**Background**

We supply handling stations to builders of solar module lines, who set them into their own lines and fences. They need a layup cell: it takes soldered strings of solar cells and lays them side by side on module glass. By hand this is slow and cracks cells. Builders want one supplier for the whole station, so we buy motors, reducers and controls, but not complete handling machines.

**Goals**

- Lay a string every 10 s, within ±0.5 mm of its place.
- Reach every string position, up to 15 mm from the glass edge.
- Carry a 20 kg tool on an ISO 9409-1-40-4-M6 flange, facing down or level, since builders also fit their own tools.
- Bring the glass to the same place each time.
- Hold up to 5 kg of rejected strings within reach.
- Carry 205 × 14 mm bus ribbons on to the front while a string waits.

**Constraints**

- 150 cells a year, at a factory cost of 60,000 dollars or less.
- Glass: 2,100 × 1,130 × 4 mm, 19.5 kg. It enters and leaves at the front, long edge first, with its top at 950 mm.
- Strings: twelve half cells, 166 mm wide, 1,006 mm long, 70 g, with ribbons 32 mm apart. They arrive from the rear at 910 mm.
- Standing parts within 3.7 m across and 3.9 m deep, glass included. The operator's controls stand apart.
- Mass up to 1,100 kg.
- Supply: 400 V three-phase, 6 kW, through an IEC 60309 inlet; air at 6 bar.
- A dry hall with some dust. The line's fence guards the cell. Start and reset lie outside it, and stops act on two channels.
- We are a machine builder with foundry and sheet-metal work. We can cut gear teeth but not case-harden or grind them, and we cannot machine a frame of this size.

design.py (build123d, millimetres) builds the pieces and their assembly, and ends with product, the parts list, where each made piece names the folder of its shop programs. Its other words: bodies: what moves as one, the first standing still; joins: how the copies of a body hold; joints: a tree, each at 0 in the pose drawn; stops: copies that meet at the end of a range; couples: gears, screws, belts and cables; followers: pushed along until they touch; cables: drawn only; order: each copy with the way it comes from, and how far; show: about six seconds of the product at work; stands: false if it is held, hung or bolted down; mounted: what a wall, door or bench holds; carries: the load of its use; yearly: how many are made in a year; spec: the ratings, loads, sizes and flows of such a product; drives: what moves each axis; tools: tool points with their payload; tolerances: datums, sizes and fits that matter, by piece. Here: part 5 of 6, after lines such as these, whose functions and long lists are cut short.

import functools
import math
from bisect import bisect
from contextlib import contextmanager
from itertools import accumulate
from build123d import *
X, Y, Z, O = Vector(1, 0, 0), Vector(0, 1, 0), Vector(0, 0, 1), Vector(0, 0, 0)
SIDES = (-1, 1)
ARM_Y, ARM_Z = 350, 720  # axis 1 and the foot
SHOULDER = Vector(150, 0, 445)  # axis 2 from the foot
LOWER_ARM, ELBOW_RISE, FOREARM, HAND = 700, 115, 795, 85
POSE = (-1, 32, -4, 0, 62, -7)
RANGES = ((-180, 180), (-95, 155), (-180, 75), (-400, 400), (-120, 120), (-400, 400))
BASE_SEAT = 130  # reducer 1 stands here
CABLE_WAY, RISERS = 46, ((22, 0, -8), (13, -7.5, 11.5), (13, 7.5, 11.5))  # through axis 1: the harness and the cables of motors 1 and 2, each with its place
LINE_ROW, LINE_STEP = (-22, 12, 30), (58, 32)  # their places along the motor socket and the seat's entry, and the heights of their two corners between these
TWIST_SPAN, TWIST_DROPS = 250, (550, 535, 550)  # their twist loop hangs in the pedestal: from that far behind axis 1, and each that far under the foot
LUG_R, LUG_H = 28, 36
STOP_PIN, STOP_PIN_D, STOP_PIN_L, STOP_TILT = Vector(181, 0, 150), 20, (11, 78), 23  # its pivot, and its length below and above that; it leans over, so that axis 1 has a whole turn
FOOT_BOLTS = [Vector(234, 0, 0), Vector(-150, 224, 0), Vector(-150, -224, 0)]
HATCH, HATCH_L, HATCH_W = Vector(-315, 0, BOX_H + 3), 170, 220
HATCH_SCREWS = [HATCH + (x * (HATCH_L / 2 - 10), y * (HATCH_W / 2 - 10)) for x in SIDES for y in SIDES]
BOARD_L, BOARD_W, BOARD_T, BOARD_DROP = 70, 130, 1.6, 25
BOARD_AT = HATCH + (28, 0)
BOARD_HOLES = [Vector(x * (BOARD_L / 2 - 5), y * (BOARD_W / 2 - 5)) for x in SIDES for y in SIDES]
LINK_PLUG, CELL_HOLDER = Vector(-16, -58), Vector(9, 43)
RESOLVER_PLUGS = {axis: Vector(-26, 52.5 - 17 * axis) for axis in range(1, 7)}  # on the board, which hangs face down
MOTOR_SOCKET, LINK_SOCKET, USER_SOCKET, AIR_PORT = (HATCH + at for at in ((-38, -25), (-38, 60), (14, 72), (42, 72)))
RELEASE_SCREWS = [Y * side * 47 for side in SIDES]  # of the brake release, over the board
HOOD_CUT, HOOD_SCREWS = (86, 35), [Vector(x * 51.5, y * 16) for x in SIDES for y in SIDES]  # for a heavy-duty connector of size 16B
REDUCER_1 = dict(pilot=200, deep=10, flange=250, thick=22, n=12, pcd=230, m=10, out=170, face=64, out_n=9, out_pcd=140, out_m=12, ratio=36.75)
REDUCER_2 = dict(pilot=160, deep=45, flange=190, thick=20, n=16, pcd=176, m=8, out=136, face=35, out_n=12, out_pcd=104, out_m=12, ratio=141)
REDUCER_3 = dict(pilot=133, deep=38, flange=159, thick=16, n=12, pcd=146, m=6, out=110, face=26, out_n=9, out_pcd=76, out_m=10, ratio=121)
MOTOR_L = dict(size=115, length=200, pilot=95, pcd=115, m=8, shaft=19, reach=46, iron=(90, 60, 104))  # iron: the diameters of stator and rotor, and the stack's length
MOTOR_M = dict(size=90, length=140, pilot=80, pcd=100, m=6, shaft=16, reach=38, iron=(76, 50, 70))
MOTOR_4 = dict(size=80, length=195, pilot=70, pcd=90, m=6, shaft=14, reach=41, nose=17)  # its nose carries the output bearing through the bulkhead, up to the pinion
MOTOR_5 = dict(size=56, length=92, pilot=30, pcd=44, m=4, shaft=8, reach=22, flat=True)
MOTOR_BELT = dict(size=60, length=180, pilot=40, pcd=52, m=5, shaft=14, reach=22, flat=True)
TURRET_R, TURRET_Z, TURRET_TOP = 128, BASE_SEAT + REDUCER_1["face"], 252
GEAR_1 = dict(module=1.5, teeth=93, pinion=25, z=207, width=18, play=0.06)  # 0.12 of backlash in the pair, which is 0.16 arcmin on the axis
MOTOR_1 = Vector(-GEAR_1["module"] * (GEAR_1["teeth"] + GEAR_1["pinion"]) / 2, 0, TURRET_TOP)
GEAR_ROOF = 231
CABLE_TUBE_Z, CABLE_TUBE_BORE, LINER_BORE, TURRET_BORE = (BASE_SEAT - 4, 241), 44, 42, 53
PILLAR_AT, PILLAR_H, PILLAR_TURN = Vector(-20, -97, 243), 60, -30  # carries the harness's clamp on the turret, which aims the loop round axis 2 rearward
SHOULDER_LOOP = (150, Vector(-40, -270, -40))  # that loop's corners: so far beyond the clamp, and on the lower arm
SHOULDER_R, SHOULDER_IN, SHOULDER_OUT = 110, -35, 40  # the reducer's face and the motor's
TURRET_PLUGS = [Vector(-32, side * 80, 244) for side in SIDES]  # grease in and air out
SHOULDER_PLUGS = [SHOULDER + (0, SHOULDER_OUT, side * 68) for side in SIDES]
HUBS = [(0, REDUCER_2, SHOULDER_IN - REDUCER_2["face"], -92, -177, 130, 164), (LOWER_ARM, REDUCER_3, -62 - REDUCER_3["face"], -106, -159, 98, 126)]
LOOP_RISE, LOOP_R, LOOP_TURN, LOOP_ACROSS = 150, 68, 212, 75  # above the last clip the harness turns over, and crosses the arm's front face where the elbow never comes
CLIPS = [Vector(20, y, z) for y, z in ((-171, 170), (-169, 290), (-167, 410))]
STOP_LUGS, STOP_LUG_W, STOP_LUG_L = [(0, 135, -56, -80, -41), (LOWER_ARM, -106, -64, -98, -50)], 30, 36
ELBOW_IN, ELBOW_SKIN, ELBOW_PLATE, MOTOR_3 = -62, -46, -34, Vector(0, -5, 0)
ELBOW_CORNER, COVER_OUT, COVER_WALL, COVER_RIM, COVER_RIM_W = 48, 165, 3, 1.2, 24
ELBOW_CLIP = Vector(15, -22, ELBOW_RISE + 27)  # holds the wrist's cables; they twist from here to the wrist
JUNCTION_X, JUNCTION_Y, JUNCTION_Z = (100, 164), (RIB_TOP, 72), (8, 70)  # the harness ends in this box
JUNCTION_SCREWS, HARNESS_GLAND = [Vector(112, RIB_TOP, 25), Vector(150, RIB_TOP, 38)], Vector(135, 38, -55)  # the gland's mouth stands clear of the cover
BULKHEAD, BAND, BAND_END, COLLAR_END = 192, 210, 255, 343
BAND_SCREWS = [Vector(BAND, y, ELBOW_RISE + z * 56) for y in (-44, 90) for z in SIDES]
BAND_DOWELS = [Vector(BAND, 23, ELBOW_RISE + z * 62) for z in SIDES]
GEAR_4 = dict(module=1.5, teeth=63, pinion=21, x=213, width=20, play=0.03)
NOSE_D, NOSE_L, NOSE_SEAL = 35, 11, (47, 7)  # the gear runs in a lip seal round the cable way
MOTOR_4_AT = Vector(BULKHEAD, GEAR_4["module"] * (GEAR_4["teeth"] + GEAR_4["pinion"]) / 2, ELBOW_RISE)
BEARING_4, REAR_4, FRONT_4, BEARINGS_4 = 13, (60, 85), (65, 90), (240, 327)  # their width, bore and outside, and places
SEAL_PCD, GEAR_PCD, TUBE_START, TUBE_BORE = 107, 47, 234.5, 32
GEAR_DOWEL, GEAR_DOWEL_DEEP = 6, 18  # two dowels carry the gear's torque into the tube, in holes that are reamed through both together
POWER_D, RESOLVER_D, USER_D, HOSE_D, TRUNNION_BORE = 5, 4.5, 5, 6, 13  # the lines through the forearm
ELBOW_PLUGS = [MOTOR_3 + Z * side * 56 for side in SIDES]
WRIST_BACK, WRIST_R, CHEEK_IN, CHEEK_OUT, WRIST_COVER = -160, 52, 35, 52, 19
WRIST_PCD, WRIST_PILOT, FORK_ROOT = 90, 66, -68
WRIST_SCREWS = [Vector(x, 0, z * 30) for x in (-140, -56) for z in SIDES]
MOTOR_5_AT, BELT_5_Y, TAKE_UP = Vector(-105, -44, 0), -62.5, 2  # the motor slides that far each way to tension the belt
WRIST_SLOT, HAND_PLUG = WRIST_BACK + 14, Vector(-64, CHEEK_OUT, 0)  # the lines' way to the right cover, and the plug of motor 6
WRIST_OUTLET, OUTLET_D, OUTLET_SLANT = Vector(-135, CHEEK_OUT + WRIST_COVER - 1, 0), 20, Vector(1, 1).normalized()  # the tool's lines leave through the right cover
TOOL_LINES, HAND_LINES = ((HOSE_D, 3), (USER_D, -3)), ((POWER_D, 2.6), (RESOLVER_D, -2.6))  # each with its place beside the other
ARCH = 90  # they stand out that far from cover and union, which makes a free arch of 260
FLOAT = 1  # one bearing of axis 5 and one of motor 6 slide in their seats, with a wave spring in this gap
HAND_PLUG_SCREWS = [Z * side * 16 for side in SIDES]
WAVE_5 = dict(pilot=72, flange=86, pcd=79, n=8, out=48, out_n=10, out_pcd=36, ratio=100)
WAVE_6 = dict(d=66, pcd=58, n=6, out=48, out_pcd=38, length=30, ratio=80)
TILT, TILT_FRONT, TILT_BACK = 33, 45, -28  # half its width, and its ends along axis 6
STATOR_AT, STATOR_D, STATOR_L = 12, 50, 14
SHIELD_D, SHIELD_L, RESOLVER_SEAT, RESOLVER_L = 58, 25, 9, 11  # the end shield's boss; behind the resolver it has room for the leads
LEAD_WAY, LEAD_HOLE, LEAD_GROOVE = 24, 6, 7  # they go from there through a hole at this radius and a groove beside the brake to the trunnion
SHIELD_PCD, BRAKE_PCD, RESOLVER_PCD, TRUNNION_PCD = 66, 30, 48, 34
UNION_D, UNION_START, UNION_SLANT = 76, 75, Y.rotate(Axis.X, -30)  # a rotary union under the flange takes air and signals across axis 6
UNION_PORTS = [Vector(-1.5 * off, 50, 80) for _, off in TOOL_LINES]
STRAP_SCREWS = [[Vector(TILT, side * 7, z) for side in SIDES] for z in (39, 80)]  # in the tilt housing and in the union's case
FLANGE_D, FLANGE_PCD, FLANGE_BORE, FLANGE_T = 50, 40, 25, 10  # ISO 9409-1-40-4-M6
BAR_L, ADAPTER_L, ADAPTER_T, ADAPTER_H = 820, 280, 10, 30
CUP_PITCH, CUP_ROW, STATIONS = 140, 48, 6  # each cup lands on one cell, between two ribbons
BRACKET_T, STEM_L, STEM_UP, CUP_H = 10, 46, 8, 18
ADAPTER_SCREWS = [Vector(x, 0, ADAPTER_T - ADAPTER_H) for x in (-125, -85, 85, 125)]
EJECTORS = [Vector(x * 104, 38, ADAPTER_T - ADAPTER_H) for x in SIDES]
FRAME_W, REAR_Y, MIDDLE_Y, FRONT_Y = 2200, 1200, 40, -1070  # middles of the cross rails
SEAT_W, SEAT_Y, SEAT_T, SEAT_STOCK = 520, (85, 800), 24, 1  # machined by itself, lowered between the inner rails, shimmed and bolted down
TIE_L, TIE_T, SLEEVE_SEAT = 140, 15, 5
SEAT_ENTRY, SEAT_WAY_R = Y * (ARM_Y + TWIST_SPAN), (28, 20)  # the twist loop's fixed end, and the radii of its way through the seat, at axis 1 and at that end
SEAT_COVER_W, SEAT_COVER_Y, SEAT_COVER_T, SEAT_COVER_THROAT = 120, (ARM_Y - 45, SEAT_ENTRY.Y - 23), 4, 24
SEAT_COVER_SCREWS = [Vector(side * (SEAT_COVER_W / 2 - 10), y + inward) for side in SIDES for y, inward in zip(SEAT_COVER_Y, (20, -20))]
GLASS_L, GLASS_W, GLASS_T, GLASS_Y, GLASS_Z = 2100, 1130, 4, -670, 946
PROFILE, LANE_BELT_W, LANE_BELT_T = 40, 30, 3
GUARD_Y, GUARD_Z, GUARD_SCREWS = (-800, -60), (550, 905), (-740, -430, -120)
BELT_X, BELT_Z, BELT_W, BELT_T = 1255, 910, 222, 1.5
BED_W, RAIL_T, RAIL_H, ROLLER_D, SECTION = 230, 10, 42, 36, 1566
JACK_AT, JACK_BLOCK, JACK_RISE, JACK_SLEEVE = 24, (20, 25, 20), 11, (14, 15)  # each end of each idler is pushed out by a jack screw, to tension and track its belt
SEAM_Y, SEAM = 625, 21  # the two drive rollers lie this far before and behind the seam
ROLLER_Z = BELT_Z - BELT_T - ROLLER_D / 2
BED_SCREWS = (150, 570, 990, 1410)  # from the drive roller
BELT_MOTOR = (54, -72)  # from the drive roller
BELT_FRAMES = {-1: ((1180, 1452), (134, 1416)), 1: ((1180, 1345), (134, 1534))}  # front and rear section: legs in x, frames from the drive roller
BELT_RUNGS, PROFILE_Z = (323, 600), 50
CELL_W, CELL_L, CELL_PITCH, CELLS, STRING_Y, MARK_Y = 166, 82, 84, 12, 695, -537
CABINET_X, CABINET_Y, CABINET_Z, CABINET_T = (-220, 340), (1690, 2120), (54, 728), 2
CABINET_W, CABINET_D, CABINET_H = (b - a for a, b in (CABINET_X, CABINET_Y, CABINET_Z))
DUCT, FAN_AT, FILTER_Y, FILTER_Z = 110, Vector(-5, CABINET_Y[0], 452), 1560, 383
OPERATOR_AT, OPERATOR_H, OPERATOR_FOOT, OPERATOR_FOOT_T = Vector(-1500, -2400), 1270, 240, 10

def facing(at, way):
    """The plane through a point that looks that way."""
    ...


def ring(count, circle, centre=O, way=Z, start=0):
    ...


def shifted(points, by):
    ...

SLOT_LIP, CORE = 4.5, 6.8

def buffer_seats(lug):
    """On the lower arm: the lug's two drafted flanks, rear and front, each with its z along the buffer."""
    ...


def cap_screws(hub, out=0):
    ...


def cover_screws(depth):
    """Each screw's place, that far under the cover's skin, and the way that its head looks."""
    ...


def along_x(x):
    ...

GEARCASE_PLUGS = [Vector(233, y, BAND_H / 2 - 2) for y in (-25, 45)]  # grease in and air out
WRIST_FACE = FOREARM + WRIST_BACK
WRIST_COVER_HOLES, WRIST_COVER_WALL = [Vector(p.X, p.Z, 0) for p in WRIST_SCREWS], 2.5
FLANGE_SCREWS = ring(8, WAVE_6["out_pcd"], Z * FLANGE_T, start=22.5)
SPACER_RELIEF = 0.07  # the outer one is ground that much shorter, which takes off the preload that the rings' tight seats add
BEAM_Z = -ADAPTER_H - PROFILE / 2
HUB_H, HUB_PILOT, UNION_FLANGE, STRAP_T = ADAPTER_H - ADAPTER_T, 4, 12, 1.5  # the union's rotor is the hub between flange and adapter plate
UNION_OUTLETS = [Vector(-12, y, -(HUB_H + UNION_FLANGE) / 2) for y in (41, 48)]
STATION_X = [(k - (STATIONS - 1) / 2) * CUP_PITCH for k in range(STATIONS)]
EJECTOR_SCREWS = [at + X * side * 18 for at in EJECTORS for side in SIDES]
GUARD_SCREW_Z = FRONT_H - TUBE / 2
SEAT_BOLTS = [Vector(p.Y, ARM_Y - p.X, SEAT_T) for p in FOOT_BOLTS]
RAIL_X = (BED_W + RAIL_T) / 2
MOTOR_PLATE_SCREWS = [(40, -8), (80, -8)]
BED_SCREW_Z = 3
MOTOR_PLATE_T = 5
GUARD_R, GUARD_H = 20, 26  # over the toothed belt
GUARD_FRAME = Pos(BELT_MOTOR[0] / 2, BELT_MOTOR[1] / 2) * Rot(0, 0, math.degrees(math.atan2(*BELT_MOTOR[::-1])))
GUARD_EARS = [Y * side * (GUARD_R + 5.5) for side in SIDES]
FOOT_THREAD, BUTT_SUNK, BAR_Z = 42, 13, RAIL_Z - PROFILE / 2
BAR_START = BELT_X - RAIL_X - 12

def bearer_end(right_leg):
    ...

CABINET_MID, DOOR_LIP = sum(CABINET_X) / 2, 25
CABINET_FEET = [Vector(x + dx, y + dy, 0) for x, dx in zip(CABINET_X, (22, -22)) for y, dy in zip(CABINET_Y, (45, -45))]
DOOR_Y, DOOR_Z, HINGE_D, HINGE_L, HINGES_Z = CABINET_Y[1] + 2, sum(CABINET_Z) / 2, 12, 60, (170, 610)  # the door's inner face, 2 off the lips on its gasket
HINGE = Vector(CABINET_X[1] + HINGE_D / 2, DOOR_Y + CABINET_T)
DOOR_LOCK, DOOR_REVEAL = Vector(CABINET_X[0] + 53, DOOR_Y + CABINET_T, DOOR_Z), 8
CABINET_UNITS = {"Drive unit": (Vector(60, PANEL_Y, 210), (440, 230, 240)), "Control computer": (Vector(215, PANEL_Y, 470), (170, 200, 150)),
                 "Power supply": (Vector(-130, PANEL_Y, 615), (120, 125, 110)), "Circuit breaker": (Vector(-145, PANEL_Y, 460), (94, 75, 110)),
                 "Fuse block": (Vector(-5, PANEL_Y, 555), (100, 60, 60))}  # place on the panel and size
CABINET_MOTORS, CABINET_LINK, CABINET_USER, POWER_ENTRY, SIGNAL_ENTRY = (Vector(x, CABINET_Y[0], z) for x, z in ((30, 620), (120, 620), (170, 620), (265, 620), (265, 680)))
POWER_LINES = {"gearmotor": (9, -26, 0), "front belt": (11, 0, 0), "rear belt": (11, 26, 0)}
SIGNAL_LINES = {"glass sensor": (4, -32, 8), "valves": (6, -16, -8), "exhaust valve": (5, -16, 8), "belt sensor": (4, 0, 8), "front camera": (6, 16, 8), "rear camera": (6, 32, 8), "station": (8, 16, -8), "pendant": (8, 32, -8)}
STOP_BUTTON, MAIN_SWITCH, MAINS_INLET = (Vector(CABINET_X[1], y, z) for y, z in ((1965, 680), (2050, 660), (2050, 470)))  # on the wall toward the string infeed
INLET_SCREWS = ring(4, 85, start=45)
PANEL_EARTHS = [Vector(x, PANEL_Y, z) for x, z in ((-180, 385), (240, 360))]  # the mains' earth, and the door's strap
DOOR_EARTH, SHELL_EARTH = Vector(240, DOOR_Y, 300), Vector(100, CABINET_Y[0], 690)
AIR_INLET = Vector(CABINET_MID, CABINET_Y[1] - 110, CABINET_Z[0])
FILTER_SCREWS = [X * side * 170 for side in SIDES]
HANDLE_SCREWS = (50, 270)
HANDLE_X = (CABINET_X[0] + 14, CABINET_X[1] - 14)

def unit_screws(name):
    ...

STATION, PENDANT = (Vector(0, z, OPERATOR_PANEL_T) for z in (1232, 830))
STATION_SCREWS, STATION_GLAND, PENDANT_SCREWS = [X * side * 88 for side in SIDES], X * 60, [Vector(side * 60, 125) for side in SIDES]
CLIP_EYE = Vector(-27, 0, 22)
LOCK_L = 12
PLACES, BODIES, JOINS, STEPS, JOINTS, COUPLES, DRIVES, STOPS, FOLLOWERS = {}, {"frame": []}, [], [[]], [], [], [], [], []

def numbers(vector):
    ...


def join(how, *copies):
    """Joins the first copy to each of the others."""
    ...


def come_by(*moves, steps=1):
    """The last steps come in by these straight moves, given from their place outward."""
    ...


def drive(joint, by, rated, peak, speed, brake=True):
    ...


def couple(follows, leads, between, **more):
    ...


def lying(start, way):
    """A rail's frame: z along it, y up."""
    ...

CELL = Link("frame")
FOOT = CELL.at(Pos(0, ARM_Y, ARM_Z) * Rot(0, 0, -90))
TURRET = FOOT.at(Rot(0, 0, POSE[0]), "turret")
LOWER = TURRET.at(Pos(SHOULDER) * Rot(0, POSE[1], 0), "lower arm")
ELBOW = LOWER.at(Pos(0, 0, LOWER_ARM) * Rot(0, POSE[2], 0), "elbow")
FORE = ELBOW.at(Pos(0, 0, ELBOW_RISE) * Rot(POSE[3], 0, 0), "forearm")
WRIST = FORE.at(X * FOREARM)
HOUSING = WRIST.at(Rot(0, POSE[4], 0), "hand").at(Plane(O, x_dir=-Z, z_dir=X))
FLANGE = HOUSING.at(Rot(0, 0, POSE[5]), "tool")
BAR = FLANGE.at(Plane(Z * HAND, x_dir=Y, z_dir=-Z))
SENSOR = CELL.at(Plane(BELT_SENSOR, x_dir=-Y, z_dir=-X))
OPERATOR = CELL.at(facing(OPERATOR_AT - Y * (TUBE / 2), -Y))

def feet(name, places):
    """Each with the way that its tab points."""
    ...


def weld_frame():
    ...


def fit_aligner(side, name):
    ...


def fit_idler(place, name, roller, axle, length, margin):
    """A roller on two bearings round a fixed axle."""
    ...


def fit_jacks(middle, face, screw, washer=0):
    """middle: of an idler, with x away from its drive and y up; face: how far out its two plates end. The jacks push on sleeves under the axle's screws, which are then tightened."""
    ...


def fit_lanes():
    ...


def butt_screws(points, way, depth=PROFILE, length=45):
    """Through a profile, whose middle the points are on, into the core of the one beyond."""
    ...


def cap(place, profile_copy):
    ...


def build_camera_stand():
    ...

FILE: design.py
def build_string_conveyor(side, word):
    (left, right), frames = BELT_FRAMES[side]
    start, half, name = SEAM_Y + side * SEAM, PROFILE / 2, f"{word.lower()} belt"
    ys = sorted(start + side * d for d in frames)
    for y, end in zip(ys, SIDES):
        CELL.many(f"{word} rung", [lying((left + half, y, z), X) for z in BELT_RUNGS], Y * end)
        for x, out in zip((left, right), SIDES):
            CELL.at(Pos(x, y, PROFILE_Z) * Rot(0, 0, 90 - 90 * out)).put("Belt leg", Y * end * out)
            butt_screws([(x, y, z) for z in BELT_RUNGS], X * out)
        bearer = CELL.at(lying((BAR_START, y, BAR_Z), X)).put(f"{word} bearer", Y)
        butt_screws([(x, y, BAR_Z) for x in (left, right)], Z)
        cap(facing((BAR_START, y, BAR_Z), -X), bearer)
        cap(facing((bearer_end(right), y, BAR_Z), X), bearer)
        feet("Stand foot", [((x, y, 0), Y * end) for x in (left, right)])
    section = CELL.at(Plane((BELT_X, start, ROLLER_Z), x_dir=Y * side, z_dir=X * side))
    roller, inside = CELL.at(facing((BELT_X, start, ROLLER_Z), X)), BED_W / 2
    with CELL.aside(name):
        bed = CELL.at(Pos(BELT_X, start + side * SECTION / 2, ROLLER_Z) * Rot(0, 0, 90 - 90 * side)).put("Slider bed")
        for s in SIDES:
            section.rivet_nuts(4, [(x, BED_SCREW_Z, s * inside) for x in BED_SCREWS], Z * s, bed)
        drum = roller.at(Z * (-inside - 7), name).put("Drive roller", Y)
        for s in SIDES:
            rail = section.at(Z * (s * RAIL_X - RAIL_T / 2)).put("Belt rail", Z * s)
            section.screws(4, 20, [(x, BED_SCREW_Z, s * (inside + RAIL_T)) for x in BED_SCREWS], Z * s)
            outer, inner = section.at(Z * (s * (inside + 3) - 3)).bearing(6901, name, Z * s)
            join("press", outer, rail)
            join("press", inner, drum)
        tail = fit_idler(CELL.at(facing((BELT_X - inside + 1, start + side * SECTION, ROLLER_Z), X)), f"{name} idler", "Belt idler", "Belt axle", BED_W - 2, 1)
        fit_jacks(section.at(X * SECTION), inside + RAIL_T, 30, washer=1)
        for s in SIDES:
            section.screws(6, 35, [(SECTION, 0, s * (inside + RAIL_T + JACK_SLEEVE[1]))], Z * s)
        couple(f"{name} idler", name, [tail, drum], belt=section.wind("String belt"))
        face = inside + RAIL_T
        motor = CELL.at(facing((BELT_X + face, start + side * BELT_MOTOR[0], ROLLER_Z + BELT_MOTOR[1]), X))
        section.at(Z * (side * (face + MOTOR_PLATE_T / 2) - MOTOR_PLATE_T / 2)).put("Motor plate", Z * side)
        section.screws(5, 12, [(x, y, side * (face + MOTOR_PLATE_T)) for x, y in MOTOR_PLATE_SCREWS], Z * side)
        by = motor.motor("Belt motor", f"{name} motor", rotor="shaft")
        motor.screws(5, 12, ring(4, MOTOR_BELT["pcd"], Z * MOTOR_PLATE_T, start=45))
        wheels = [motor.at(Z * 15, f"{name} motor").pulley("Motor pulley", MOTOR_BELT["shaft"], 4, 5), roller.at(Z * (face + 15), name).pulley("Roller pulley", 12, 4, 6)]
        couple(f"{name} motor", name, wheels, belt=section.at(Z * side * (face + 15)).wind("Roller belt"))
        guard = section.at(Pos(0, 0, side * (face + MOTOR_PLATE_T)) * GUARD_FRAME * Rot(90 - 90 * side, 0, 0))
        guard.put("Belt guard")
        guard.screws(4, 30, shifted(GUARD_EARS, Z * GUARD_H))
        if side > 0:  # the string stops when its leading edge reaches this sensor
            SENSOR.put("Belt sensor")
            SENSOR.screws(5, 12, [(s * 20, 0, 3) for s in SIDES])
    CELL.screws(5, 35, [(BELT_X + s * RAIL_X, y, BAR_Z - half + BUTT_SUNK) for s in SIDES for y in ys], -Z, travel=60)
    roller.joint(name, name)
    motor.joint(f"{name} motor", f"{name} motor")
    drive(name, by, 4, 6, 2500)  # the current is limited to what the toothed belt bears


def fit_socket(link, name, wall, room=30):
    link.put(name, travel=30)
    link.at(facing(Z * -wall, -Z)).put(f"{name} nut", travel=room)


def fit_on_sheet(link, name, points, thickness, sheet, length=12):
    """With M4 screws in rivet nuts."""
    link.rivet_nuts(4, points, Z, sheet)
    copy = link.put(name, travel=40)
    link.screws(4, length, shifted(points, Z * thickness))
    return copy


def hang_door(pins):
    """It carries nothing live, and opens with a key. It is lowered onto the pins of its hinges."""
    door = CELL.at(body="door")
    lock = door.at(Plane(DOOR_LOCK, x_dir=-X, z_dir=Y))
    with door.aside("door"):
        sheet = door.put("Cabinet door", Y)
        knuckles = [door.at(HINGE + Z * z).put("Hinge upper half", Y, 30, weld=sheet) for z in HINGES_Z]
        stud = door.at(facing(DOOR_EARTH, -Y))
        stud.put("Earth stud", travel=20, weld=sheet)
        stud.at(Z * 0.8).put("Earth lug", travel=20)
        stud.at(Z * 1.6).put("Nut M6", travel=20)
        door.put("Door gasket", -Y, 20, glue=sheet)
        cam = lock.at(body="door lock")
        pair = lock.step([cam.copy("Lock plug"), lock.copy("Lock barrel")], travel=30)
        lock.at(facing(Z * -CABINET_T, -Z)).put("Lock nut", travel=30)
        cam.put("Lock cam", -Z, 30)
        cam.at(facing(Z * (-LOCK_L - 2.2), -Z)).put("Washer M4", travel=20)
        cam.screws(4, 8, [Z * (-LOCK_L - 3)], -Z)
    come_by(Z * 24, X * 7.5, Y * 150)
    lock.joint("door lock", "door lock", holds_by=pair)
    CELL.at(HINGE + Z * DOOR_Z).joint("door", "door", -Z, range=[0, 180], after={"door lock": 90}, holds_by="hand")
    STOPS.append({"joint": "door", "at": 180, "between": [pins[-1], knuckles[-1]]})


def build_cabinet():
    floor = CELL.put("Cabinet floor")
    shell = CELL.put("Cabinet shell", weld=floor)
    CELL.put("Mounting panel", Z, 700, weld=shell)
    box = CELL.put("Filter box", -Y, weld=[shell, floor])
    CELL.put("Filter box lid", weld=box)
    duct = CELL.put("Duct lid", weld=shell)
    lid = CELL.put("Cabinet lid", weld=[shell, duct])
    CELL.put("Fan hood", -Y, weld=shell)
    for z, sheet in ((CABINET_Z[0], floor), (CABINET_Z[1] - DOOR_LIP, lid)):
        CELL.at(facing((0, CABINET_Y[1], z), -Y)).put("Door sill", -Z, 30, weld=[shell, sheet])
    pins = [CELL.at(HINGE + Z * z).put("Hinge lower half", X, 30, weld=shell) for z in HINGES_Z]
    CELL.rivet_nuts(8, shifted(CABINET_FEET, Z * PROFILE_Z), -Z, floor)
    CELL.rivet_nuts(6, [SHELL_EARTH], -Y, shell)
    CELL.earth(SHELL_EARTH, -Y, 16)
    for at in PANEL_EARTHS:
        CELL.earth(at, Y, 8)
    feet("Stand foot", [(at, X * math.copysign(1, at.X)) for at in CABINET_FEET])
    for x in HANDLE_X:
        rail = CELL.at(lying((x, CABINET_Y[0] + DUCT, CABINET_Z[1] + CABINET_T + 10), Y))
        rail.rivet_nuts(4, [(0, -10, z) for z in HANDLE_SCREWS], Y, lid)
        rail.put("Lifting rail", Y)
        rail.screws(4, 20, [(0, 2, z) for z in HANDLE_SCREWS], Y)
    fit_on_sheet(CELL.at(facing(FAN_AT, -Y)), "Fan", ring(4, 148, start=45), 25, shell, 35)
    for name, at in (("Motor socket", CABINET_MOTORS), ("Power entry", POWER_ENTRY), ("Signal entry", SIGNAL_ENTRY)):
        fit_on_sheet(CELL.at(facing(at, -Y)), name, HOOD_SCREWS, 4, shell)
    for name, at in (("Socket", CABINET_LINK), ("User socket", CABINET_USER)):
        fit_socket(CELL.at(facing(at, -Y)), name, CABINET_T, CABINET_D)
    for name, (at, _) in CABINET_UNITS.items():
        CELL.at(at).put(name, Y, 450)
        CELL.screws(5, 10, shifted(unit_screws(name), Y * 3), Y)
    fit_on_sheet(CELL.at(AIR_INLET), "Inlet filter", FILTER_SCREWS, 3, floor)
    come_by(Z * 60, Y * 250, steps=3)
    fit_on_sheet(CELL.at(facing(MAINS_INLET, X)), "Mains inlet", INLET_SCREWS, 5, shell, 16)
    for name, at in (("Stop button", STOP_BUTTON), ("Main switch", MAIN_SWITCH)):
        CELL.at(facing(at, X)).put(name)
        CELL.at(facing(at - X * CABINET_T, -X)).put(f"{name} contacts")
    hang_door(pins)


def build_operator_post():
    foot = CELL.at(OPERATOR_AT).put("Post foot")
    post = CELL.at(Pos(OPERATOR_AT + Z * OPERATOR_FOOT_T) * Rot(0, 0, 180)).put("Operator post", weld=foot)
    CELL.at(OPERATOR_AT + Z * OPERATOR_H).put("Rail cap", weld=post)
    panel = OPERATOR.put("Operator panel", weld=post)
    fit_on_sheet(OPERATOR.at(STATION), "Control station", STATION_SCREWS, 4, panel)
    holder = fit_on_sheet(OPERATOR.at(PENDANT), "Pendant holder", PENDANT_SCREWS, 3, panel)
    OPERATOR.at(PENDANT).put("Teach pendant", rests=holder)
    come_by(Z * 92, Y * -100)


def fit_reducer(k, reducer, case, output, screw, **more):
    """case, output: the frames of the two links. The unit is screwed to the first. Gives its output, and what more comes in with it."""
    parts = {"case": case, "seal": case, "bearings": case, "discs": output, "output": output, **more}
    copies = case.step([link.copy(f"Reducer {k} {part}") for part, link in parts.items()], travel=150)
    case.screws(reducer["m"], screw, ring(reducer["n"], reducer["pcd"], Z * reducer["thick"], start=180 / reducer["n"]))
    return copies[-1 - len(more):]


def fit_servo(seat, name, motor, rotor_body, screw):
    """The flange is bedded in sealant, which isn't drawn."""
    by = seat.motor(name, rotor_body)
    seat.screws(motor["m"], screw, ring(4, motor["pcd"], Z * (-motor["m"] - 5), start=45), -Z)
    seat.joint(rotor_body, rotor_body, -Z)
    return by

def fit_input(k, case, seat, name, motor, screw):
    """The reducer's input gear is sold loose. It goes onto the motor's shaft on the bench, and into the reducer with the motor."""
    body = f"motor {k}"
    with seat.aside(body, -Z):
        by = fit_servo(seat, name, motor, body, screw)
        screws = STEPS[-1].pop()
        gear = case.at(body=body).put(f"Reducer {k} input", press=by[1])
    STEPS[-1].append(screws)
    return by, gear


def axis(k, link, moves, way, by, rated, peak, speed):
    """The range is the arm's own; the controller keeps it clear of the cell. Axes 1 to 3 have hard stops just beyond it."""
    link.joint(f"axis {k}", moves, way, range=[end - POSE[k - 1] for end in RANGES[k - 1]])
    drive(f"axis {k}", by, rated, peak, speed)


def build_axis_1():
    base = FOOT.put("Base")
    FOOT.at(Z * (BASE_SEAT - 19)).put("Base grommet", travel=30, press=base)
    guide = FOOT.at(Z * CABLE_TUBE_Z[0])
    guide.put("Tube liner", travel=130, press=guide.put("Cable tube"))
    FOOT.at(Z * (BASE_SEAT - 0.8)).put("Tube seal", travel=150)
    pivot = FOOT.at(Pos(STOP_PIN) * Rot(STOP_TILT, 0, 0), "stop pin")
    pin = pivot.at(Z * -STOP_PIN_L[0]).put("Stop pin")
    FOOT.at(facing(STOP_PIN - X * 20, X)).put("Dowel 10x40", travel=60, press=base)
    FOOT.at(STOP_PIN).joint("stop pin", "stop pin", -X, range=[0, 2 * STOP_TILT])
    STOPS.extend({"joint": "stop pin", "at": end, "between": [pin, base]} for end in (0, 2 * STOP_TILT))
    FOLLOWERS.append({"joint": "stop pin", "between": [pin, "Turret-1"], "pushed": True})
    down = facing(Z * TURRET_Z, -Z)
    with FOOT.aside("turret", travel=200):
        turret = TURRET.put("Turret")
        TURRET.at(facing(Z * (GEAR_ROOF + 8), -Z)).put("Turret seal", press=turret)  # open toward the grease
        TURRET.at(Z * (CABLE_TUBE_Z[1] + 2)).put("Turret grommet", travel=30, press=turret)
        TURRET.many("Grease plug", TURRET_PLUGS, Z, 30)
        TURRET.screws(8, 20, [PILLAR_AT + Z * 11], standard="ISO4026")
        TURRET.at(PILLAR_AT).put("Clamp pillar", travel=30)
        fit_clip(TURRET.at(Pos(PILLAR_AT + Z * PILLAR_H) * Rot(0, 0, PILLAR_TURN)))
        TURRET.many("Grease plug", [facing(at, Y) for at in SHOULDER_PLUGS], Y, 30)
        with TURRET.aside("reducer 1", -Z):
            output, hollow = fit_reducer(1, REDUCER_1, TURRET.at(down), FOOT.at(down), 40, input=TURRET.at(down, "centre gear"))
            screws = STEPS[-1].pop()
            wheel = TURRET.at(Z * GEAR_1["z"], "centre gear").put("Centre gear", press=hollow)
        STEPS[-1].append(screws)
        with TURRET.aside("motor 1"):
            by = fit_servo(TURRET.at(facing(MOTOR_1, -Z)), "Large motor", MOTOR_L, "motor 1", 25)
            screws = STEPS[-1].pop()
            small = TURRET.at((MOTOR_1.X, 0, GEAR_1["z"] - 0.5), "motor 1").put("Turret pinion", -Z, press=by[1])
        STEPS[-1].append(screws)
    FOOT.screws(12, 35, ring(REDUCER_1["out_n"], REDUCER_1["out_pcd"], Z * 112, -Z), -Z)
    axis(1, FOOT, "turret", Z, by, 900, 1500, 175)
    TURRET.joint("centre gear", "centre gear")
    couple("centre gear", "axis 1", [hollow, output], ratio=-REDUCER_1["ratio"], unit=True)
    couple("motor 1", "centre gear", [small, wheel], ratio=-GEAR_1["teeth"] / GEAR_1["pinion"])
    hatch = FOOT.at(HATCH)
    with hatch.aside("connector plate"):
        sheet = hatch.put("Connector plate")
        fit_on_sheet(FOOT.at(Plane(MOTOR_SOCKET + Z * 3, x_dir=Y, z_dir=Z)), "Motor socket", HOOD_SCREWS, 4, sheet)
        fit_on_sheet(FOOT.at(BOARD_AT + Z * 3), "Brake release", RELEASE_SCREWS, 3, sheet)
        for name, at in (("Socket", LINK_SOCKET), ("User socket", USER_SOCKET)):
            fit_socket(FOOT.at(at + Z * 3), name, 3)
        FOOT.at(AIR_PORT + Z * 3).put("Air port", travel=30)
        FOOT.at(facing(AIR_PORT, -Z)).put("Air port nut", travel=30)
        posts = shifted(BOARD_HOLES, BOARD_AT - Z * BOARD_DROP)
        FOOT.many("Board spacer", posts, -Z)
        FOOT.screws(3, 8, shifted(posts, Z * (BOARD_DROP + 3)))
        FOOT.at(facing(BOARD_AT - Z * BOARD_DROP, -Z)).put("Measurement board")
        FOOT.screws(3, 8, shifted(posts, Z * -BOARD_T), -Z)
    FOOT.screws(5, 10, shifted(HATCH_SCREWS, Z * 3))


def close_seat():
    """From below, once the arm is bolted down: the split entry clamps the twist loop's fixed end, and the cover goes round its rising leg."""
    under = CELL.at(Z * (ARM_Z - SEAT_T))
    entry, cover = under.at(facing(SEAT_ENTRY, -Z)), under.at(Z * -SEAT_COVER_T)
    entry.put("Seat entry", travel=40)
    entry.screws(4, 12, shifted(HOOD_SCREWS, Z * 4))
    with cover.aside("seat cover", -Z, 40):
        cover.at(Y * ARM_Y).put("Seat grommet", travel=20, press=cover.put("Seat cover"))
    cover.screws(4, 12, SEAT_COVER_SCREWS, -Z)


def close_hub(hub, name, screw):
    z, reducer, face, seat, cap_y, _, _ = hub
    LOWER.screws(reducer["out_m"], screw, ring(reducer["out_n"], reducer["out_pcd"], Vector(0, seat, z), -Y), -Y, travel=seat - cap_y + screw + 10)
    LOWER.at(facing((0, cap_y + 3, z), -Y)).put(name)
    LOWER.screws(5, 12, cap_screws(hub, 5), -Y)


def fit_clip(seat):
    seat.put("Harness clip", travel=40)
    seat.screws(5, 10, [Z * 3])


def fit_hub_reducer(k, hub, case, screw):
    """Its dowel is pressed in on the bench. Gives its output."""
    z, reducer, face, *_ = hub
    with case.aside(f"reducer {k}"):
        output, = fit_reducer(k, reducer, case, LOWER.at(facing((0, face + reducer["face"], z), -Y)), screw)
        screws = STEPS[-1].pop()
        LOWER.at(facing((0, face + 9, z + reducer["out"] / 4 - 1), -Y)).put("Dowel 8x18", press=output)
    STEPS[-1].append(screws)
    return output


def build_axes_2_and_3():
    inner = facing(Y * SHOULDER_IN, -Y)
    output = fit_hub_reducer(2, HUBS[0], TURRET.at(SHOULDER).at(inner), 35)
    by, gear = fit_input(2, TURRET.at(SHOULDER).at(inner), TURRET.at(facing(SHOULDER + Y * SHOULDER_OUT, -Y)), "Large motor", MOTOR_L, 25)
    with LOWER.aside("lower arm", -Y, 120):
        LOWER.put("Lower arm")
        for seat in (seat for lug in STOP_LUGS for seat in buffer_seats(lug)):
            LOWER.at(seat).put("Stop buffer", travel=20)
    close_hub(HUBS[0], "Shoulder cap", 40)
    for at in CLIPS:
        fit_clip(LOWER.at(facing(at, -Y)))
    axis(2, TURRET.at(SHOULDER), "lower arm", Y, by, 1000, 2000, 175)
    couple("motor 2", "axis 2", [gear, output], ratio=REDUCER_2["ratio"], unit=True)
    inner = facing(Y * ELBOW_IN, -Y)
    with ELBOW.aside("elbow", Y):
        ELBOW.put("Elbow housing")
        output = fit_hub_reducer(3, HUBS[1], ELBOW.at(inner), 25)
        by, gear = fit_input(3, ELBOW.at(inner), ELBOW.at(facing(MOTOR_3, -Y)), "Elbow motor", MOTOR_M, 20)
        ELBOW.many("Grease plug", [facing(at, Y) for at in ELBOW_PLUGS], Y, 30)
    close_hub(HUBS[1], "Elbow cap", 30)
    axis(3, LOWER.at(Z * LOWER_ARM), "elbow", Y, by, 390, 800, 175)
    couple("motor 3", "axis 3", [gear, output], ratio=-REDUCER_3["ratio"], unit=True)


def build_axis_4():
    """The gearcase, its seal ring and the motor are bedded in sealant, which isn't drawn."""
    seat, case, roll = ELBOW.at(facing(MOTOR_4_AT, X)), ELBOW.at(Z * ELBOW_RISE), FORE.at(along_x(0))
    fit_clip(ELBOW.at(Plane(ELBOW_CLIP, x_dir=Z, z_dir=Y)))
    by = seat.motor("Forearm motor", "motor 4", "shaft")
    seat.screws(6, 25, ring(4, MOTOR_4["pcd"], Z * (-MOTOR_4["m"] - 5), start=45), -Z)
    ELBOW.put("Elbow junction", Y)
    ELBOW.screws(5, 16, shifted(JUNCTION_SCREWS, Y * 6), Y, travel=70)
    case.at(along_x(BULKHEAD + 1)).put("Forearm grommet", travel=30, press="Elbow housing-1")
    case.at(along_x(BAND - NOSE_SEAL[1])).put("Gear seal", travel=30, press="Elbow housing-1")
    small = seat.at(Z * (GEAR_4["x"] - BULKHEAD - 0.5), "motor 4").put("Forearm pinion", press=by[1])
    for at in BAND_DOWELS:
        ELBOW.at(facing(at - X * 8, X)).put("Dowel 6x16", press="Elbow housing-1")
    fixed = case.at(along_x(0))
    with case.aside("forearm", X):
        housing = case.put("Gearcase")
        rings = [fixed.at(Z * BEARINGS_4[0]).bearing(71912, "forearm", travel=130)]
        fixed.at(Z * (BEARINGS_4[0] + BEARING_4)).put("Outer spacer")
        roll.at(Z * (BEARINGS_4[0] + BEARING_4)).put("Inner spacer")
        front = fixed.at(Z * (BEARINGS_4[1] - SPACER_RELIEF))
        rings.append(front.step([front.copy("Bearing 71913 outer"), roll.at(Z * BEARINGS_4[1]).copy("Bearing 71913 inner")], travel=60))
        collar = front.at(Z * BEARING_4)
        holder = collar.put("Seal ring")
        collar.screws(5, 20, ring(6, SEAL_PCD, Z * 12.5))
        collar.at(facing(Z * 17, -Z)).put("Forearm seal", -Z, press=holder)  # open toward the grease
        with roll.aside("forearm tube"):
            spigot = roll.put("Forearm tube")
            roll.at(Z * (BEARINGS_4[1] + BEARING_4)).put("Seal sleeve", -Z, 130, press=spigot)
        join("press", spigot, *roll.many("Dowel 6x30", ring(2, GEAR_PCD, Z * (TUBE_START + GEAR_DOWEL_DEEP - 30), start=30), -Z, 50))
        wheel = roll.at(Z * (GEAR_4["x"] - NOSE_L)).put("Forearm gear", -Z)
        roll.screws(5, 30, ring(6, GEAR_PCD, Z * (GEAR_4["x"] + 5.5)), -Z)
        case.many("Grease plug", GEARCASE_PLUGS)
    for outer, inner in rings:
        join("press", outer, housing)
        join("press", inner, spigot)
    ELBOW.screws(8, 45, shifted(BAND_SCREWS, X * (BAND_END - BAND - 13)), X)
    ELBOW.put("Elbow cover", Y, 250)
    for at, way in cover_screws(-COVER_RIM):
        ELBOW.screws(4, 12, [at], way)
    axis(4, case, "forearm", X, by, 60, 150, 360)
    seat.joint("motor 4", "motor 4")
    couple("motor 4", "axis 4", [small, wheel], ratio=-GEAR_4["teeth"] / GEAR_4["pinion"])


def build_axis_6():
    rotor, shield = HOUSING.at(body="motor 6"), HOUSING.at(facing(Z * (TILT_BACK + 3), -Z))
    resolver = TILT_BACK + 3 - RESOLVER_SEAT - RESOLVER_L
    housing = HOUSING.at(Z * TILT_BACK).put("Tilt housing")
    front = HOUSING.at(Z * 34).bearing(6801, "motor 6", -Z, 90)
    stator = HOUSING.at(Z * STATOR_AT).put("Hand stator", -Z, glue=housing)
    with HOUSING.aside("rotor 6", -Z):
        shaft = rotor.at(Z * resolver).put("Rotor shaft")
        magnets = rotor.at(Z * STATOR_AT).put("Hand rotor", -Z, glue=shaft)
    with HOUSING.aside("end shield", -Z):
        carrier = shield.put("End shield")
        HOUSING.at(Z * (-31 - FLOAT)).put("Rotor spring", travel=30)
        rear = HOUSING.at(Z * -31).bearing(6801, "motor 6")
        HOUSING.step([link.at(Z * (TILT_BACK + 3)).copy(name) for link, name in ((HOUSING, "Hand brake"), (rotor, "Hand brake disc"))])
        shield.screws(3, 10, ring(2, BRAKE_PCD, Z * 4.5, start=90), travel=30)
        HOUSING.at(Z * resolver).put("Hand resolver", -Z, glue=carrier)  # its leads are threaded through the shield, and lie in the housing's groove as the shield goes on
    shield.screws(4, 10, ring(4, SHIELD_PCD, Z * 7, start=45))
    rotor.at(Z * resolver).put("Hand resolver rotor", -Z, glue=shaft)
    shield.at(Z * SHIELD_L).put("Resolver cap")
    shield.screws(3, 8, ring(2, RESOLVER_PCD, Z * (SHIELD_L + 3)))
    _, output, wave = HOUSING.step([link.at(Z * TILT_FRONT).copy(f"Reducer 6 {part}") for link, part in ((HOUSING, "case"), (FLANGE, "output"), (rotor, "input"))])
    HOUSING.screws(3, 25, ring(WAVE_6["n"], WAVE_6["pcd"], Z * (TILT_FRONT + 19)), travel=45)
    join("press", shaft, front[1], rear[1])
    join("press", front[0], housing)
    flange = FLANGE.at(Z * (HAND - FLANGE_T))
    with flange.aside("tool flange"):
        face = flange.put("Tool flange")
        flange.at((FLANGE_PCD / 2, 0, 2)).put("Dowel 6x35", press=face)
    flange.screws(4, 12, shifted(FLANGE_SCREWS, Z * -4.5))
    axis(6, HOUSING, "tool", Z, [stator, magnets], 17, 40, 500)
    HOUSING.joint("motor 6", "motor 6")
    couple("motor 6", "axis 6", [wave, output], ratio=-WAVE_6["ratio"], unit=True)


def build_wrist():
    WRIST.put("Wrist housing", X)
    for at in ring(6, WRIST_PCD, X * (WRIST_FACE - 12), X, 30):  # laid into the tube's flutes from the side
        FORE.screws(6, 25, [at], -X)
        come_by(FORE.way(X * -30), FORE.way(Vector(0, at.Y, at.Z) * 3))
    with WRIST.aside("hand", X):
        build_axis_6()
    outside = facing(Y * -CHEEK_OUT, -Y)
    cheek, seat = WRIST.at(outside), WRIST.at(facing(MOTOR_5_AT, -Y))
    _, output, wave = cheek.step([link.copy(f"Reducer 5 {part}") for link, part in ((cheek, "case"), (HOUSING.at(outside), "output"), (cheek.at(body="wave 5"), "input"))])
    cheek.screws(3, 10, ring(WAVE_5["n"], WAVE_5["pcd"], Z * 4, start=22.5))
    HOUSING.at(outside).screws(4, 16, ring(WAVE_5["out_n"], WAVE_5["out_pcd"], Z * -8), travel=40)
    WRIST.at(facing(Y * (CHEEK_OUT - 7 - FLOAT), Y)).put("Trunnion spring", travel=30)
    pivot = HOUSING.at(facing(Y * (TILT - 2), Y))
    with pivot.aside("trunnion"):
        trunnion = pivot.put("Trunnion")
        _, inner = WRIST.at(facing(Y * (CHEEK_OUT - 7), Y)).bearing(6809, "hand", -Z)
        join("press", trunnion, inner)
        pivot.at(Z * 4).put("Trunnion grommet", travel=25, press=trunnion)
    pivot.screws(4, 20, ring(4, TRUNNION_PCD, Z * 16, start=45))
    by = seat.motor("Wrist motor", "motor 5")
    clamps = ring(4, MOTOR_5["pcd"], Z * (CHEEK_OUT + MOTOR_5_AT.Y), start=45)
    seat.many("Washer M4", clamps, Z, 20)
    seat.screws(4, 16, shifted(clamps, Z * 0.8))
    wheels = [WRIST.at(facing((x, BELT_5_Y, 0), -Y), body).pulley("Wrist pulley", MOTOR_5["shaft"], 3, 6) for x, body in ((MOTOR_5_AT.X, "motor 5"), (0, "wave 5"))]
    WRIST.at(facing(HAND_PLUG, Y)).put("Hand plug", travel=30)
    WRIST.screws(3, 8, shifted(HAND_PLUG_SCREWS, HAND_PLUG + Y * 3), Y)
    belt = WRIST.at(facing(Y * BELT_5_Y, -Y)).wind("Wrist belt")
    for side, name in zip(SIDES, ("Wrist plug", "Wrist grommet")):
        lid = WRIST.at(facing(Y * side * CHEEK_OUT, Y * side))
        lid.at((WRIST_OUTLET.X, 0, WRIST_COVER)).put(name, travel=20, press=lid.put("Wrist cover"))
        WRIST.screws(4, 10, shifted(WRIST_SCREWS, Y * side * (CHEEK_OUT + WRIST_COVER_WALL)), Y * side, travel=35)
    axis(5, WRIST, "hand", Y, by, 36, 80, 360)
    cheek.joint("wave 5", "wave 5", -Z)
    seat.joint("motor 5", "motor 5", -Z)
    couple("wave 5", "axis 5", [wave, output], ratio=-WAVE_5["ratio"], unit=True)
    couple("motor 5", "wave 5", wheels, belt=belt)


def build_bar():
    under, top, sensors = BEAM_Z - PROFILE / 2, ADAPTER_T - ADAPTER_H, [side * (BAR_L / 2 - 15) for side in SIDES]
    BAR.step([HOUSING.copy("Union case"), BAR.copy("Union rotor")], -Z)
    HOUSING.at(Plane(X * TILT, x_dir=Z, z_dir=X)).put("Torque strap", travel=10)
    HOUSING.screws(3, 8, [p + X * STRAP_T for pair in STRAP_SCREWS for p in pair], X)
    with BAR.aside("adapter", -Z):
        BAR.at(Z * -ADAPTER_H).put("Adapter plate")
        BAR.many("Ejector", EJECTORS)
        BAR.screws(4, 20, shifted(EJECTOR_SCREWS, Z * 14))
    BAR.screws(6, 30, ring(4, FLANGE_PCD, Z * (6.5 - ADAPTER_H), start=45), -Z)
    with BAR.aside("bar", -Z):
        beam = BAR.at(lying((-BAR_L / 2, 0, BEAM_Z), X)).put("Bar beam")
        for x in sorted(p.X for p in ADAPTER_SCREWS):
            BAR.at((x, 0, -ADAPTER_H - SLOT_LIP)).put("Slot nut", X, BAR_L / 2 - x + 20)
        for x in sorted(STATION_X + sensors):
            BAR.at(facing((x, 0, under + SLOT_LIP), -Z)).put("Slot nut", X, BAR_L / 2 - x + 20)
        BAR.many("String sensor", [(x, 0, under) for x in sensors], -Z)
        BAR.screws(6, 16, [(x, 0, under - 5) for x in sensors], -Z)
        BAR.many("Cup bracket", [(x, 0, under - BRACKET_T) for x in STATION_X], -Z)
        BAR.screws(6, 20, [(x, 0, under - BRACKET_T) for x in STATION_X], -Z)
        stems = [Vector(x, side * CUP_ROW, under + STEM_UP) for x in STATION_X for side in SIDES]
        BAR.many("Cup stem", shifted(stems, Z * -STEM_L), -Z)
        for side in SIDES:
            BAR.screws(4, 8, [(x, side * (CUP_ROW + 7.95 / 2 + 8), under - BRACKET_T / 2) for x in STATION_X], Y * side, "ISO4026")
            BAR.at(facing((side * BAR_L / 2, 0, BEAM_Z), X * side)).put("Profile cap", travel=20, press=beam)
        BAR.many("Suction cup", shifted(stems, Z * -STEM_L), -Z, 20)
        tees = BAR.many("Hose tee", stems, Z, 40)
        for side, k in zip(SIDES, (0, -2)):  # each half of the bar has its own ejector; its hose ends here
            BAR.at(facing(stems[k] + (side * 13, 0, 10), X * side)).put("Hose plug", travel=15, press=tees[k])
    BAR.screws(6, 20, ADAPTER_SCREWS)


weld_frame()
fit_lanes()
fit_aligner(-1, "left aligner")
fit_aligner(1, "right aligner")
CELL.at(facing(X * (FRAME_W / 2), X)).put("Side guard")
CELL.screws(6, 16, [(FRAME_W / 2 + 3, y, GUARD_SCREW_Z) for y in GUARD_SCREWS], X)
for _at in SEAT_BOLTS[1:]:
    CELL.at(_at + Z * (ARM_Z - SEAT_T - SLEEVE_SEAT)).put("Locating sleeve", travel=30)
with CELL.aside("arm", travel=800):
    build_axis_1()
    build_axes_2_and_3()
    build_axis_4()
    build_wrist()
    build_bar()
FOOT.screws(16, 60, shifted(FOOT_BOLTS, Z * LUG_H), travel=260)
close_seat()
with CELL.aside("front conveyor", X, 400):
    build_string_conveyor(-1, "Front")
with CELL.aside("rear conveyor", X, 400):
    build_string_conveyor(1, "Rear")
with CELL.aside("camera stand", X, 400):
    build_camera_stand()
with CELL.aside("cabinet", Y, 400):
    build_cabinet()
with CELL.aside("operator's post", -Y, 400):
    build_operator_post()
CELL.at((0, GLASS_Y, GLASS_Z)).put("Glass", -Y, 1200, rests=[f"Lane belt-{k}" for k in (1, 2, 3)])
CELL.at((BELT_X, STRING_Y, BELT_Z)).put("Cell string", travel=20, rests="String belt-2")
CELL.at((BELT_X, MARK_Y, BELT_Z)).put("Bus ribbon", travel=20, rests="String belt-1")


CABLES, HOSE, EARTH = [], "#3a6fb0 plastic", "#9cc22a plastic"


def cable(d, *runs, finish="black rubber", radius=5, coiled=(), **more):
    """Each run is a link and corners in its frame; a corner is bent to that many diameters where there is room, and on the coiled bodies as widely as it can be."""
    corners = [(link.body, link.point(p)) for link, *points in runs for p in points]
    legs = [b - a for (_, a), (_, b) in zip(corners, corners[1:])]
    ways, room = [leg.normalized() for leg in legs], [leg.length * (0.96 if k in (0, len(legs) - 1) else 0.49) for k, leg in enumerate(legs)]
    through = [(*corners[0], ways[0])]
    for k, (body, corner) in enumerate(corners[1:-1]):
        wanted = math.inf if body in coiled else max(radius * d * math.tan(math.radians(ways[k].get_angle(ways[k + 1]) / 2)), d)
        reach = min(wanted, room[k], room[k + 1])
        if not k or (corner - ways[k] * reach - through[-1][1]).length > 0.03 * legs[k].length:  # else one bend runs into the next
            through.append((body, corner - ways[k] * reach, ways[k]))
        through.append((body, corner + ways[k + 1] * reach, ways[k + 1]))
    CABLES.append({"d": d, "finish": finish, **more, "through": [[body, numbers(at), numbers(way)] for body, at, way in [*through, (*corners[-1], ways[-1])]]})


def winding(link, at, way, *bends):
    """The points of a cable that goes on from there by (axis, radius, angle) bends, in the link's frame."""
    points = [(at, way)]
    for about, radius, angle in bends:
        centre, count = at + about.cross(way) * radius, math.ceil(angle / 45)
        points += [(centre + (at - centre).rotate(Axis(O, about), angle * k / count), way.rotate(Axis(O, about), angle * k / count)) for k in range(1, count + 1)]
        at, way = points[-1]
    return [[link.body, numbers(link.point(p)), numbers(link.way(v))] for p, v in points]


def across_axis_1(k, sold_as, *runs, radius):
    """One of the three lines: from the motor socket to its clamp in the seat's entry, round the free twist loop, and straight up the axis to its clamp in the turret's grommet."""
    (d, x, y), row, drop = RISERS[k], LINE_ROW[k], TWIST_DROPS[k]
    start = MOTOR_SOCKET + (0, row, -19)
    loop = (FOOT, start, (start.X, start.Y, LINE_STEP[0]), (-TWIST_SPAN, row, LINE_STEP[1]), (-TWIST_SPAN, row, -drop), (x, y, -drop))
    cable(d, loop, *runs, radius=radius, coiled=(FOOT.body,), bought=f"{sold_as}, for torsion of 360 degrees a metre each way")


def wire_base():
    """Axis 1 twists its three lines between the seat's entry and the turret's grommet; the other grommets and the lined tube only guide them. The harness is clamped once more before its loop of 570 round axis 2."""
    link, user, air = (at - Z * 13 for at in (LINK_SOCKET, USER_SOCKET, AIR_PORT))
    clips = [at + (CLIP_EYE.X, -CLIP_EYE.Z, 0) for at in CLIPS]
    board, eye = BOARD_AT - Z * (BOARD_DROP + BOARD_T), PILLAR_AT + Z * PILLAR_H + CLIP_EYE.rotate(Axis.Z, PILLAR_TURN)
    main, first, second = [Vector(x, y) for _, x, y in RISERS]
    across_axis_1(0, "robot harness 22, cables and air hose loose in a sleeve", (TURRET, main + Z * eye.Z, eye - Y.rotate(Axis.Z, PILLAR_TURN) * SHOULDER_LOOP[0]), (LOWER, SHOULDER_LOOP[1], clips[0] - (0, 1, 60), clips[-1]), radius=3.1)
    # From the last clip to the elbow's gland 820 hang free. Axis 3 needs 700 at -180 degrees, and the loop's two bends are drawn to a radius of 68
    loop = winding(LOWER, clips[-1] + Z * LOOP_RISE, Z, (Y, LOOP_R, LOOP_TURN), (Z.rotate(Axis.Y, LOOP_TURN).cross(Y), LOOP_R, 90))
    across = [LOWER.body, numbers(Vector(loop[-1][1]) + LOWER.way(Y * LOOP_ACROSS)), loop[-1][2]]
    CABLES[-1]["through"] += [*loop, across, [ELBOW.body, numbers(ELBOW.point(HARNESS_GLAND)), numbers(ELBOW.way(Z))]]
    across_axis_1(1, "hybrid robot cable 13", (TURRET, first + Z * 515, (MOTOR_1.X, 0, 515), (MOTOR_1.X, 0, 466.4)), radius=3.1)
    across_axis_1(2, "hybrid robot cable 13", (TURRET, second + Z * 330, (20, 120, 520), (110, 160, 600), (150, 247, 560), (150, 247, 468)), radius=4)
    cable(5, (FOOT, link, (link.X, link.Y, 85), (board.X + LINK_PLUG.X, -LINK_PLUG.Y, 85), board + (LINK_PLUG.X, -LINK_PLUG.Y)), radius=3.5)
    for k, plug in RESOLVER_PLUGS.items():
        start, end, z = board + Vector(plug.X, -plug.Y), MOTOR_SOCKET + (14.5, 12 * k - 42, -19), 90
        cable(3, (FOOT, start, (start.X, start.Y, z), (end.X, end.Y, z), end), radius=3.3)
    cable(5, (FOOT, BOARD_AT - Z * 5, BOARD_AT - Z * 21, MOTOR_SOCKET + (16.5, 25, -20)), radius=3)  # to the brakes
    cable(3, (FOOT, BOARD_AT + (0, 4, -5), BOARD_AT + (0, 4, -15), LINK_SOCKET + (12, -4, -10)), radius=3.3)
    # From the base to the elbow the user lines and the air run inside the harness's sleeve
    cable(USER_D, (FOOT, user, (user.X, user.Y, 72), (user.X, -26, 72), (-270, -28, 40)))
    cable(HOSE_D, (FOOT, air, (air.X, air.Y, 62), (air.X, -20, 62), (-251, -24, 18)), finish=HOSE)

def wire_hand():
    """Motor 6's two cables cross axis 5 in a spiral of 240 under the right cover, one above the other: 500 degrees a metre at the ends of the range."""
    hook, start, level = 15.5, 45, 16.6  # its tightest radius, where it leaves the trunnion's bore, and how far it then rises and swings out
    out = -X.rotate(Axis.Y, POSE[4])
    lead = math.degrees(math.atan2(hook, level))
    for d, off in HAND_LINES:
        spiral = winding(WRIST, Y * start - out * off, Y, (Y.cross(out), level + off, 90), (Y, hook, 90 + lead), (Y, math.hypot(hook, level) + hook, 336 - POSE[4] - lead), (-Y, hook, 66))
        CABLES.append({"d": d, "finish": "black rubber", "through": [["hand", numbers(HOUSING.point((0, 23, off))), spiral[0][2]], ["hand", *spiral[0][1:]], *spiral[1:]]})
    power, resolver = (off for _, off in HAND_LINES)
    back = TILT_BACK + 3 - RESOLVER_SEAT - RESOLVER_L
    for x in (-1.4, 0, 1.4):  # the three phases, and the resolver's three pairs
        cable(1.2, (HOUSING, (x, 23, power), (x, 19, power), (2 * x, 19.5, STATOR_AT - 4)), radius=3)
        cable(1.2, (HOUSING, (x, 12, back), (x, 17, back - 3.8), (x, LEAD_WAY + 0.8, back - 3.8), (x, LEAD_WAY + 0.8, resolver - RESOLVER_D / 2)), radius=3)
    cable(1.2, (HOUSING, (0, 23, power), (0, 17, power), (0, 17, TILT_BACK + 22)), radius=3)  # the brake's pair


def wire_upper_arm():
    """Six lines of fine-stranded cores, made to twist 720 degrees a metre, lie loose for 650 from the elbow's clip to the wrist."""
    cable(10, (ELBOW, (JUNCTION_X[0] + 12, JUNCTION_Y[1], 50), (JUNCTION_X[0] + 12, 112, 50), (55, 141, 0), (18, 141, 0)), radius=3.5)
    cable(10, (ELBOW, (-18, 141, 0), (-72, 141, 0), (-60, MOTOR_4_AT.Y, ELBOW_RISE), (-13, MOTOR_4_AT.Y, ELBOW_RISE)), radius=3.5)
    slope, front, rear, level = Vector(0, -59, 55), WRIST_SLOT + 2.5, WRIST_SLOT - 3.5, CHEEK_OUT + 9

    def through_forearm(angle, y, z):
        """From the junction box, at that angle in the bundle, to that place in the wrist's mouth."""
        lane = Vector(0, 5.7, 0).rotate(Axis.X, angle)
        outward = slope.normalized() * lane.dot(slope.normalized())
        corner = lane + (-12 - lane.dot(slope.normalized()), 0, ELBOW_RISE)
        start = corner - slope - outward * 2
        return (ELBOW, (JUNCTION_X[0], start.Y, start.Z), start, corner, lane + (BULKHEAD + 4, 0, ELBOW_RISE)), (FORE, lane + X * 480, (600, y, z))

    for d, angle, z in ((POWER_D, -90, -8.4), (RESOLVER_D, 90, 8.4)):
        cable(d, *through_forearm(angle, 2, z), (WRIST, (front, 2, z), (front, level, z), (MOTOR_5_AT.X - 7, level, z), (MOTOR_5_AT.X, 55, z)), radius=3.1)
    for (d, z), angle in zip(HAND_LINES, (150, 210)):
        cable(d, *through_forearm(angle, 0, z), (WRIST, (front, 0, z), (front, level, z), HAND_PLUG + (-15, 9, z)), radius=3.1)
    wire_hand()
    tee_z, top = BEAM_Z - PROFILE / 2 + STEM_UP + 10, 7 - HUB_H
    near, far = EJECTORS
    # The tool's hose and cable cross axis 5 in a free arch beside the wrist, from the cover's grommet to the rotary union, which takes them across axis 6.
    # From -120 to 120 degrees the arch keeps 10 clear of fork and hand, stays behind the flange's face, and bends to a radius of 39 at the least
    for (d, z), angle, inlet, outlet, port, out, finish in zip(TOOL_LINES, (30, -30), UNION_PORTS, UNION_OUTLETS, ((25, 0, 7), (11, 4, 22)), (0, 9), (HOSE, "black rubber")):
        at, end = WRIST_OUTLET + Z * z, near + port
        cable(d, *through_forearm(angle, 11, z), (WRIST, (rear, 11, z), at + OUTLET_SLANT * ((rear - at.X) / OUTLET_SLANT.X), at + OUTLET_SLANT * ARCH),
              (HOUSING, inlet + UNION_SLANT * ARCH, inlet), finish=finish, radius=3.1, coiled=("hand",))
        cable(d, (BAR, outlet, outlet - X * 22, end + X * 20, end), finish=finish)
        cable(d, (BAR, *[(at.X + side * out, at.Y + y, top) for at, side, y in ((near, -1, 11), (near, -1, 32 + out), (far, 1, 32 + out), (far, 1, 11))]), finish=finish, radius=3.2)
    for side, at in zip(SIDES, EJECTORS):
        cable(4, (BAR, (at.X + side * 25, at.Y, top), (side * 385, CUP_ROW, top), (side * 385, CUP_ROW, tee_z), (side * 30, CUP_ROW, tee_z), (side * 30, CUP_ROW, BEAM_Z - 36),
                  (side * 30, -CUP_ROW, BEAM_Z - 36), (side * 30, -CUP_ROW, tee_z), (side * STATION_X[-1], -CUP_ROW, tee_z)), finish=HOSE, radius=3.5)
        cable(3, (BAR, (at.X + side * 11, at.Y, top + 13), (side * 150, at.Y, top + 13), (side * 200, 0, 3 - ADAPTER_H), (side * 370, 0, 3 - ADAPTER_H), (side * 395, -26, 3 - ADAPTER_H), (side * 395, -26, BEAM_Z - PROFILE / 2)))


def out_of_cabinet(name, *corners):
    """One cable from its unit in the cabinet through an entry; None stands for the entry's own x or z."""
    (drives, (_, deep, high)), (computer, (_, _, tall)) = CABINET_UNITS["Drive unit"], CABINET_UNITS["Control computer"]
    if name in POWER_LINES:
        d, x, z = POWER_LINES[name]
        at, back = POWER_ENTRY + (x, 0, z), drives.Y + deep + 45
        inside = [(at.X - 50, drives.Y + deep, drives.Z + high / 2 - 40), (at.X - 50, back, drives.Z + high / 2 - 40), (at.X - 14, back, at.Z), (at.X - 14, back - 120, at.Z), at + Y * 40]
    else:
        d, x, z = SIGNAL_LINES[name]
        at = SIGNAL_ENTRY + (x, 0, z)
        inside = [(at.X - 90, at.Y + 130 + z, computer.Z + tall / 2), (at.X - 90, at.Y + 130 + z, at.Z), at + Y * 40]
    cable(d, (CELL, *inside, at - Y * 40, *[[own if v is None else v for v, own in zip(corner, at)] for corner in corners]), radius=4)
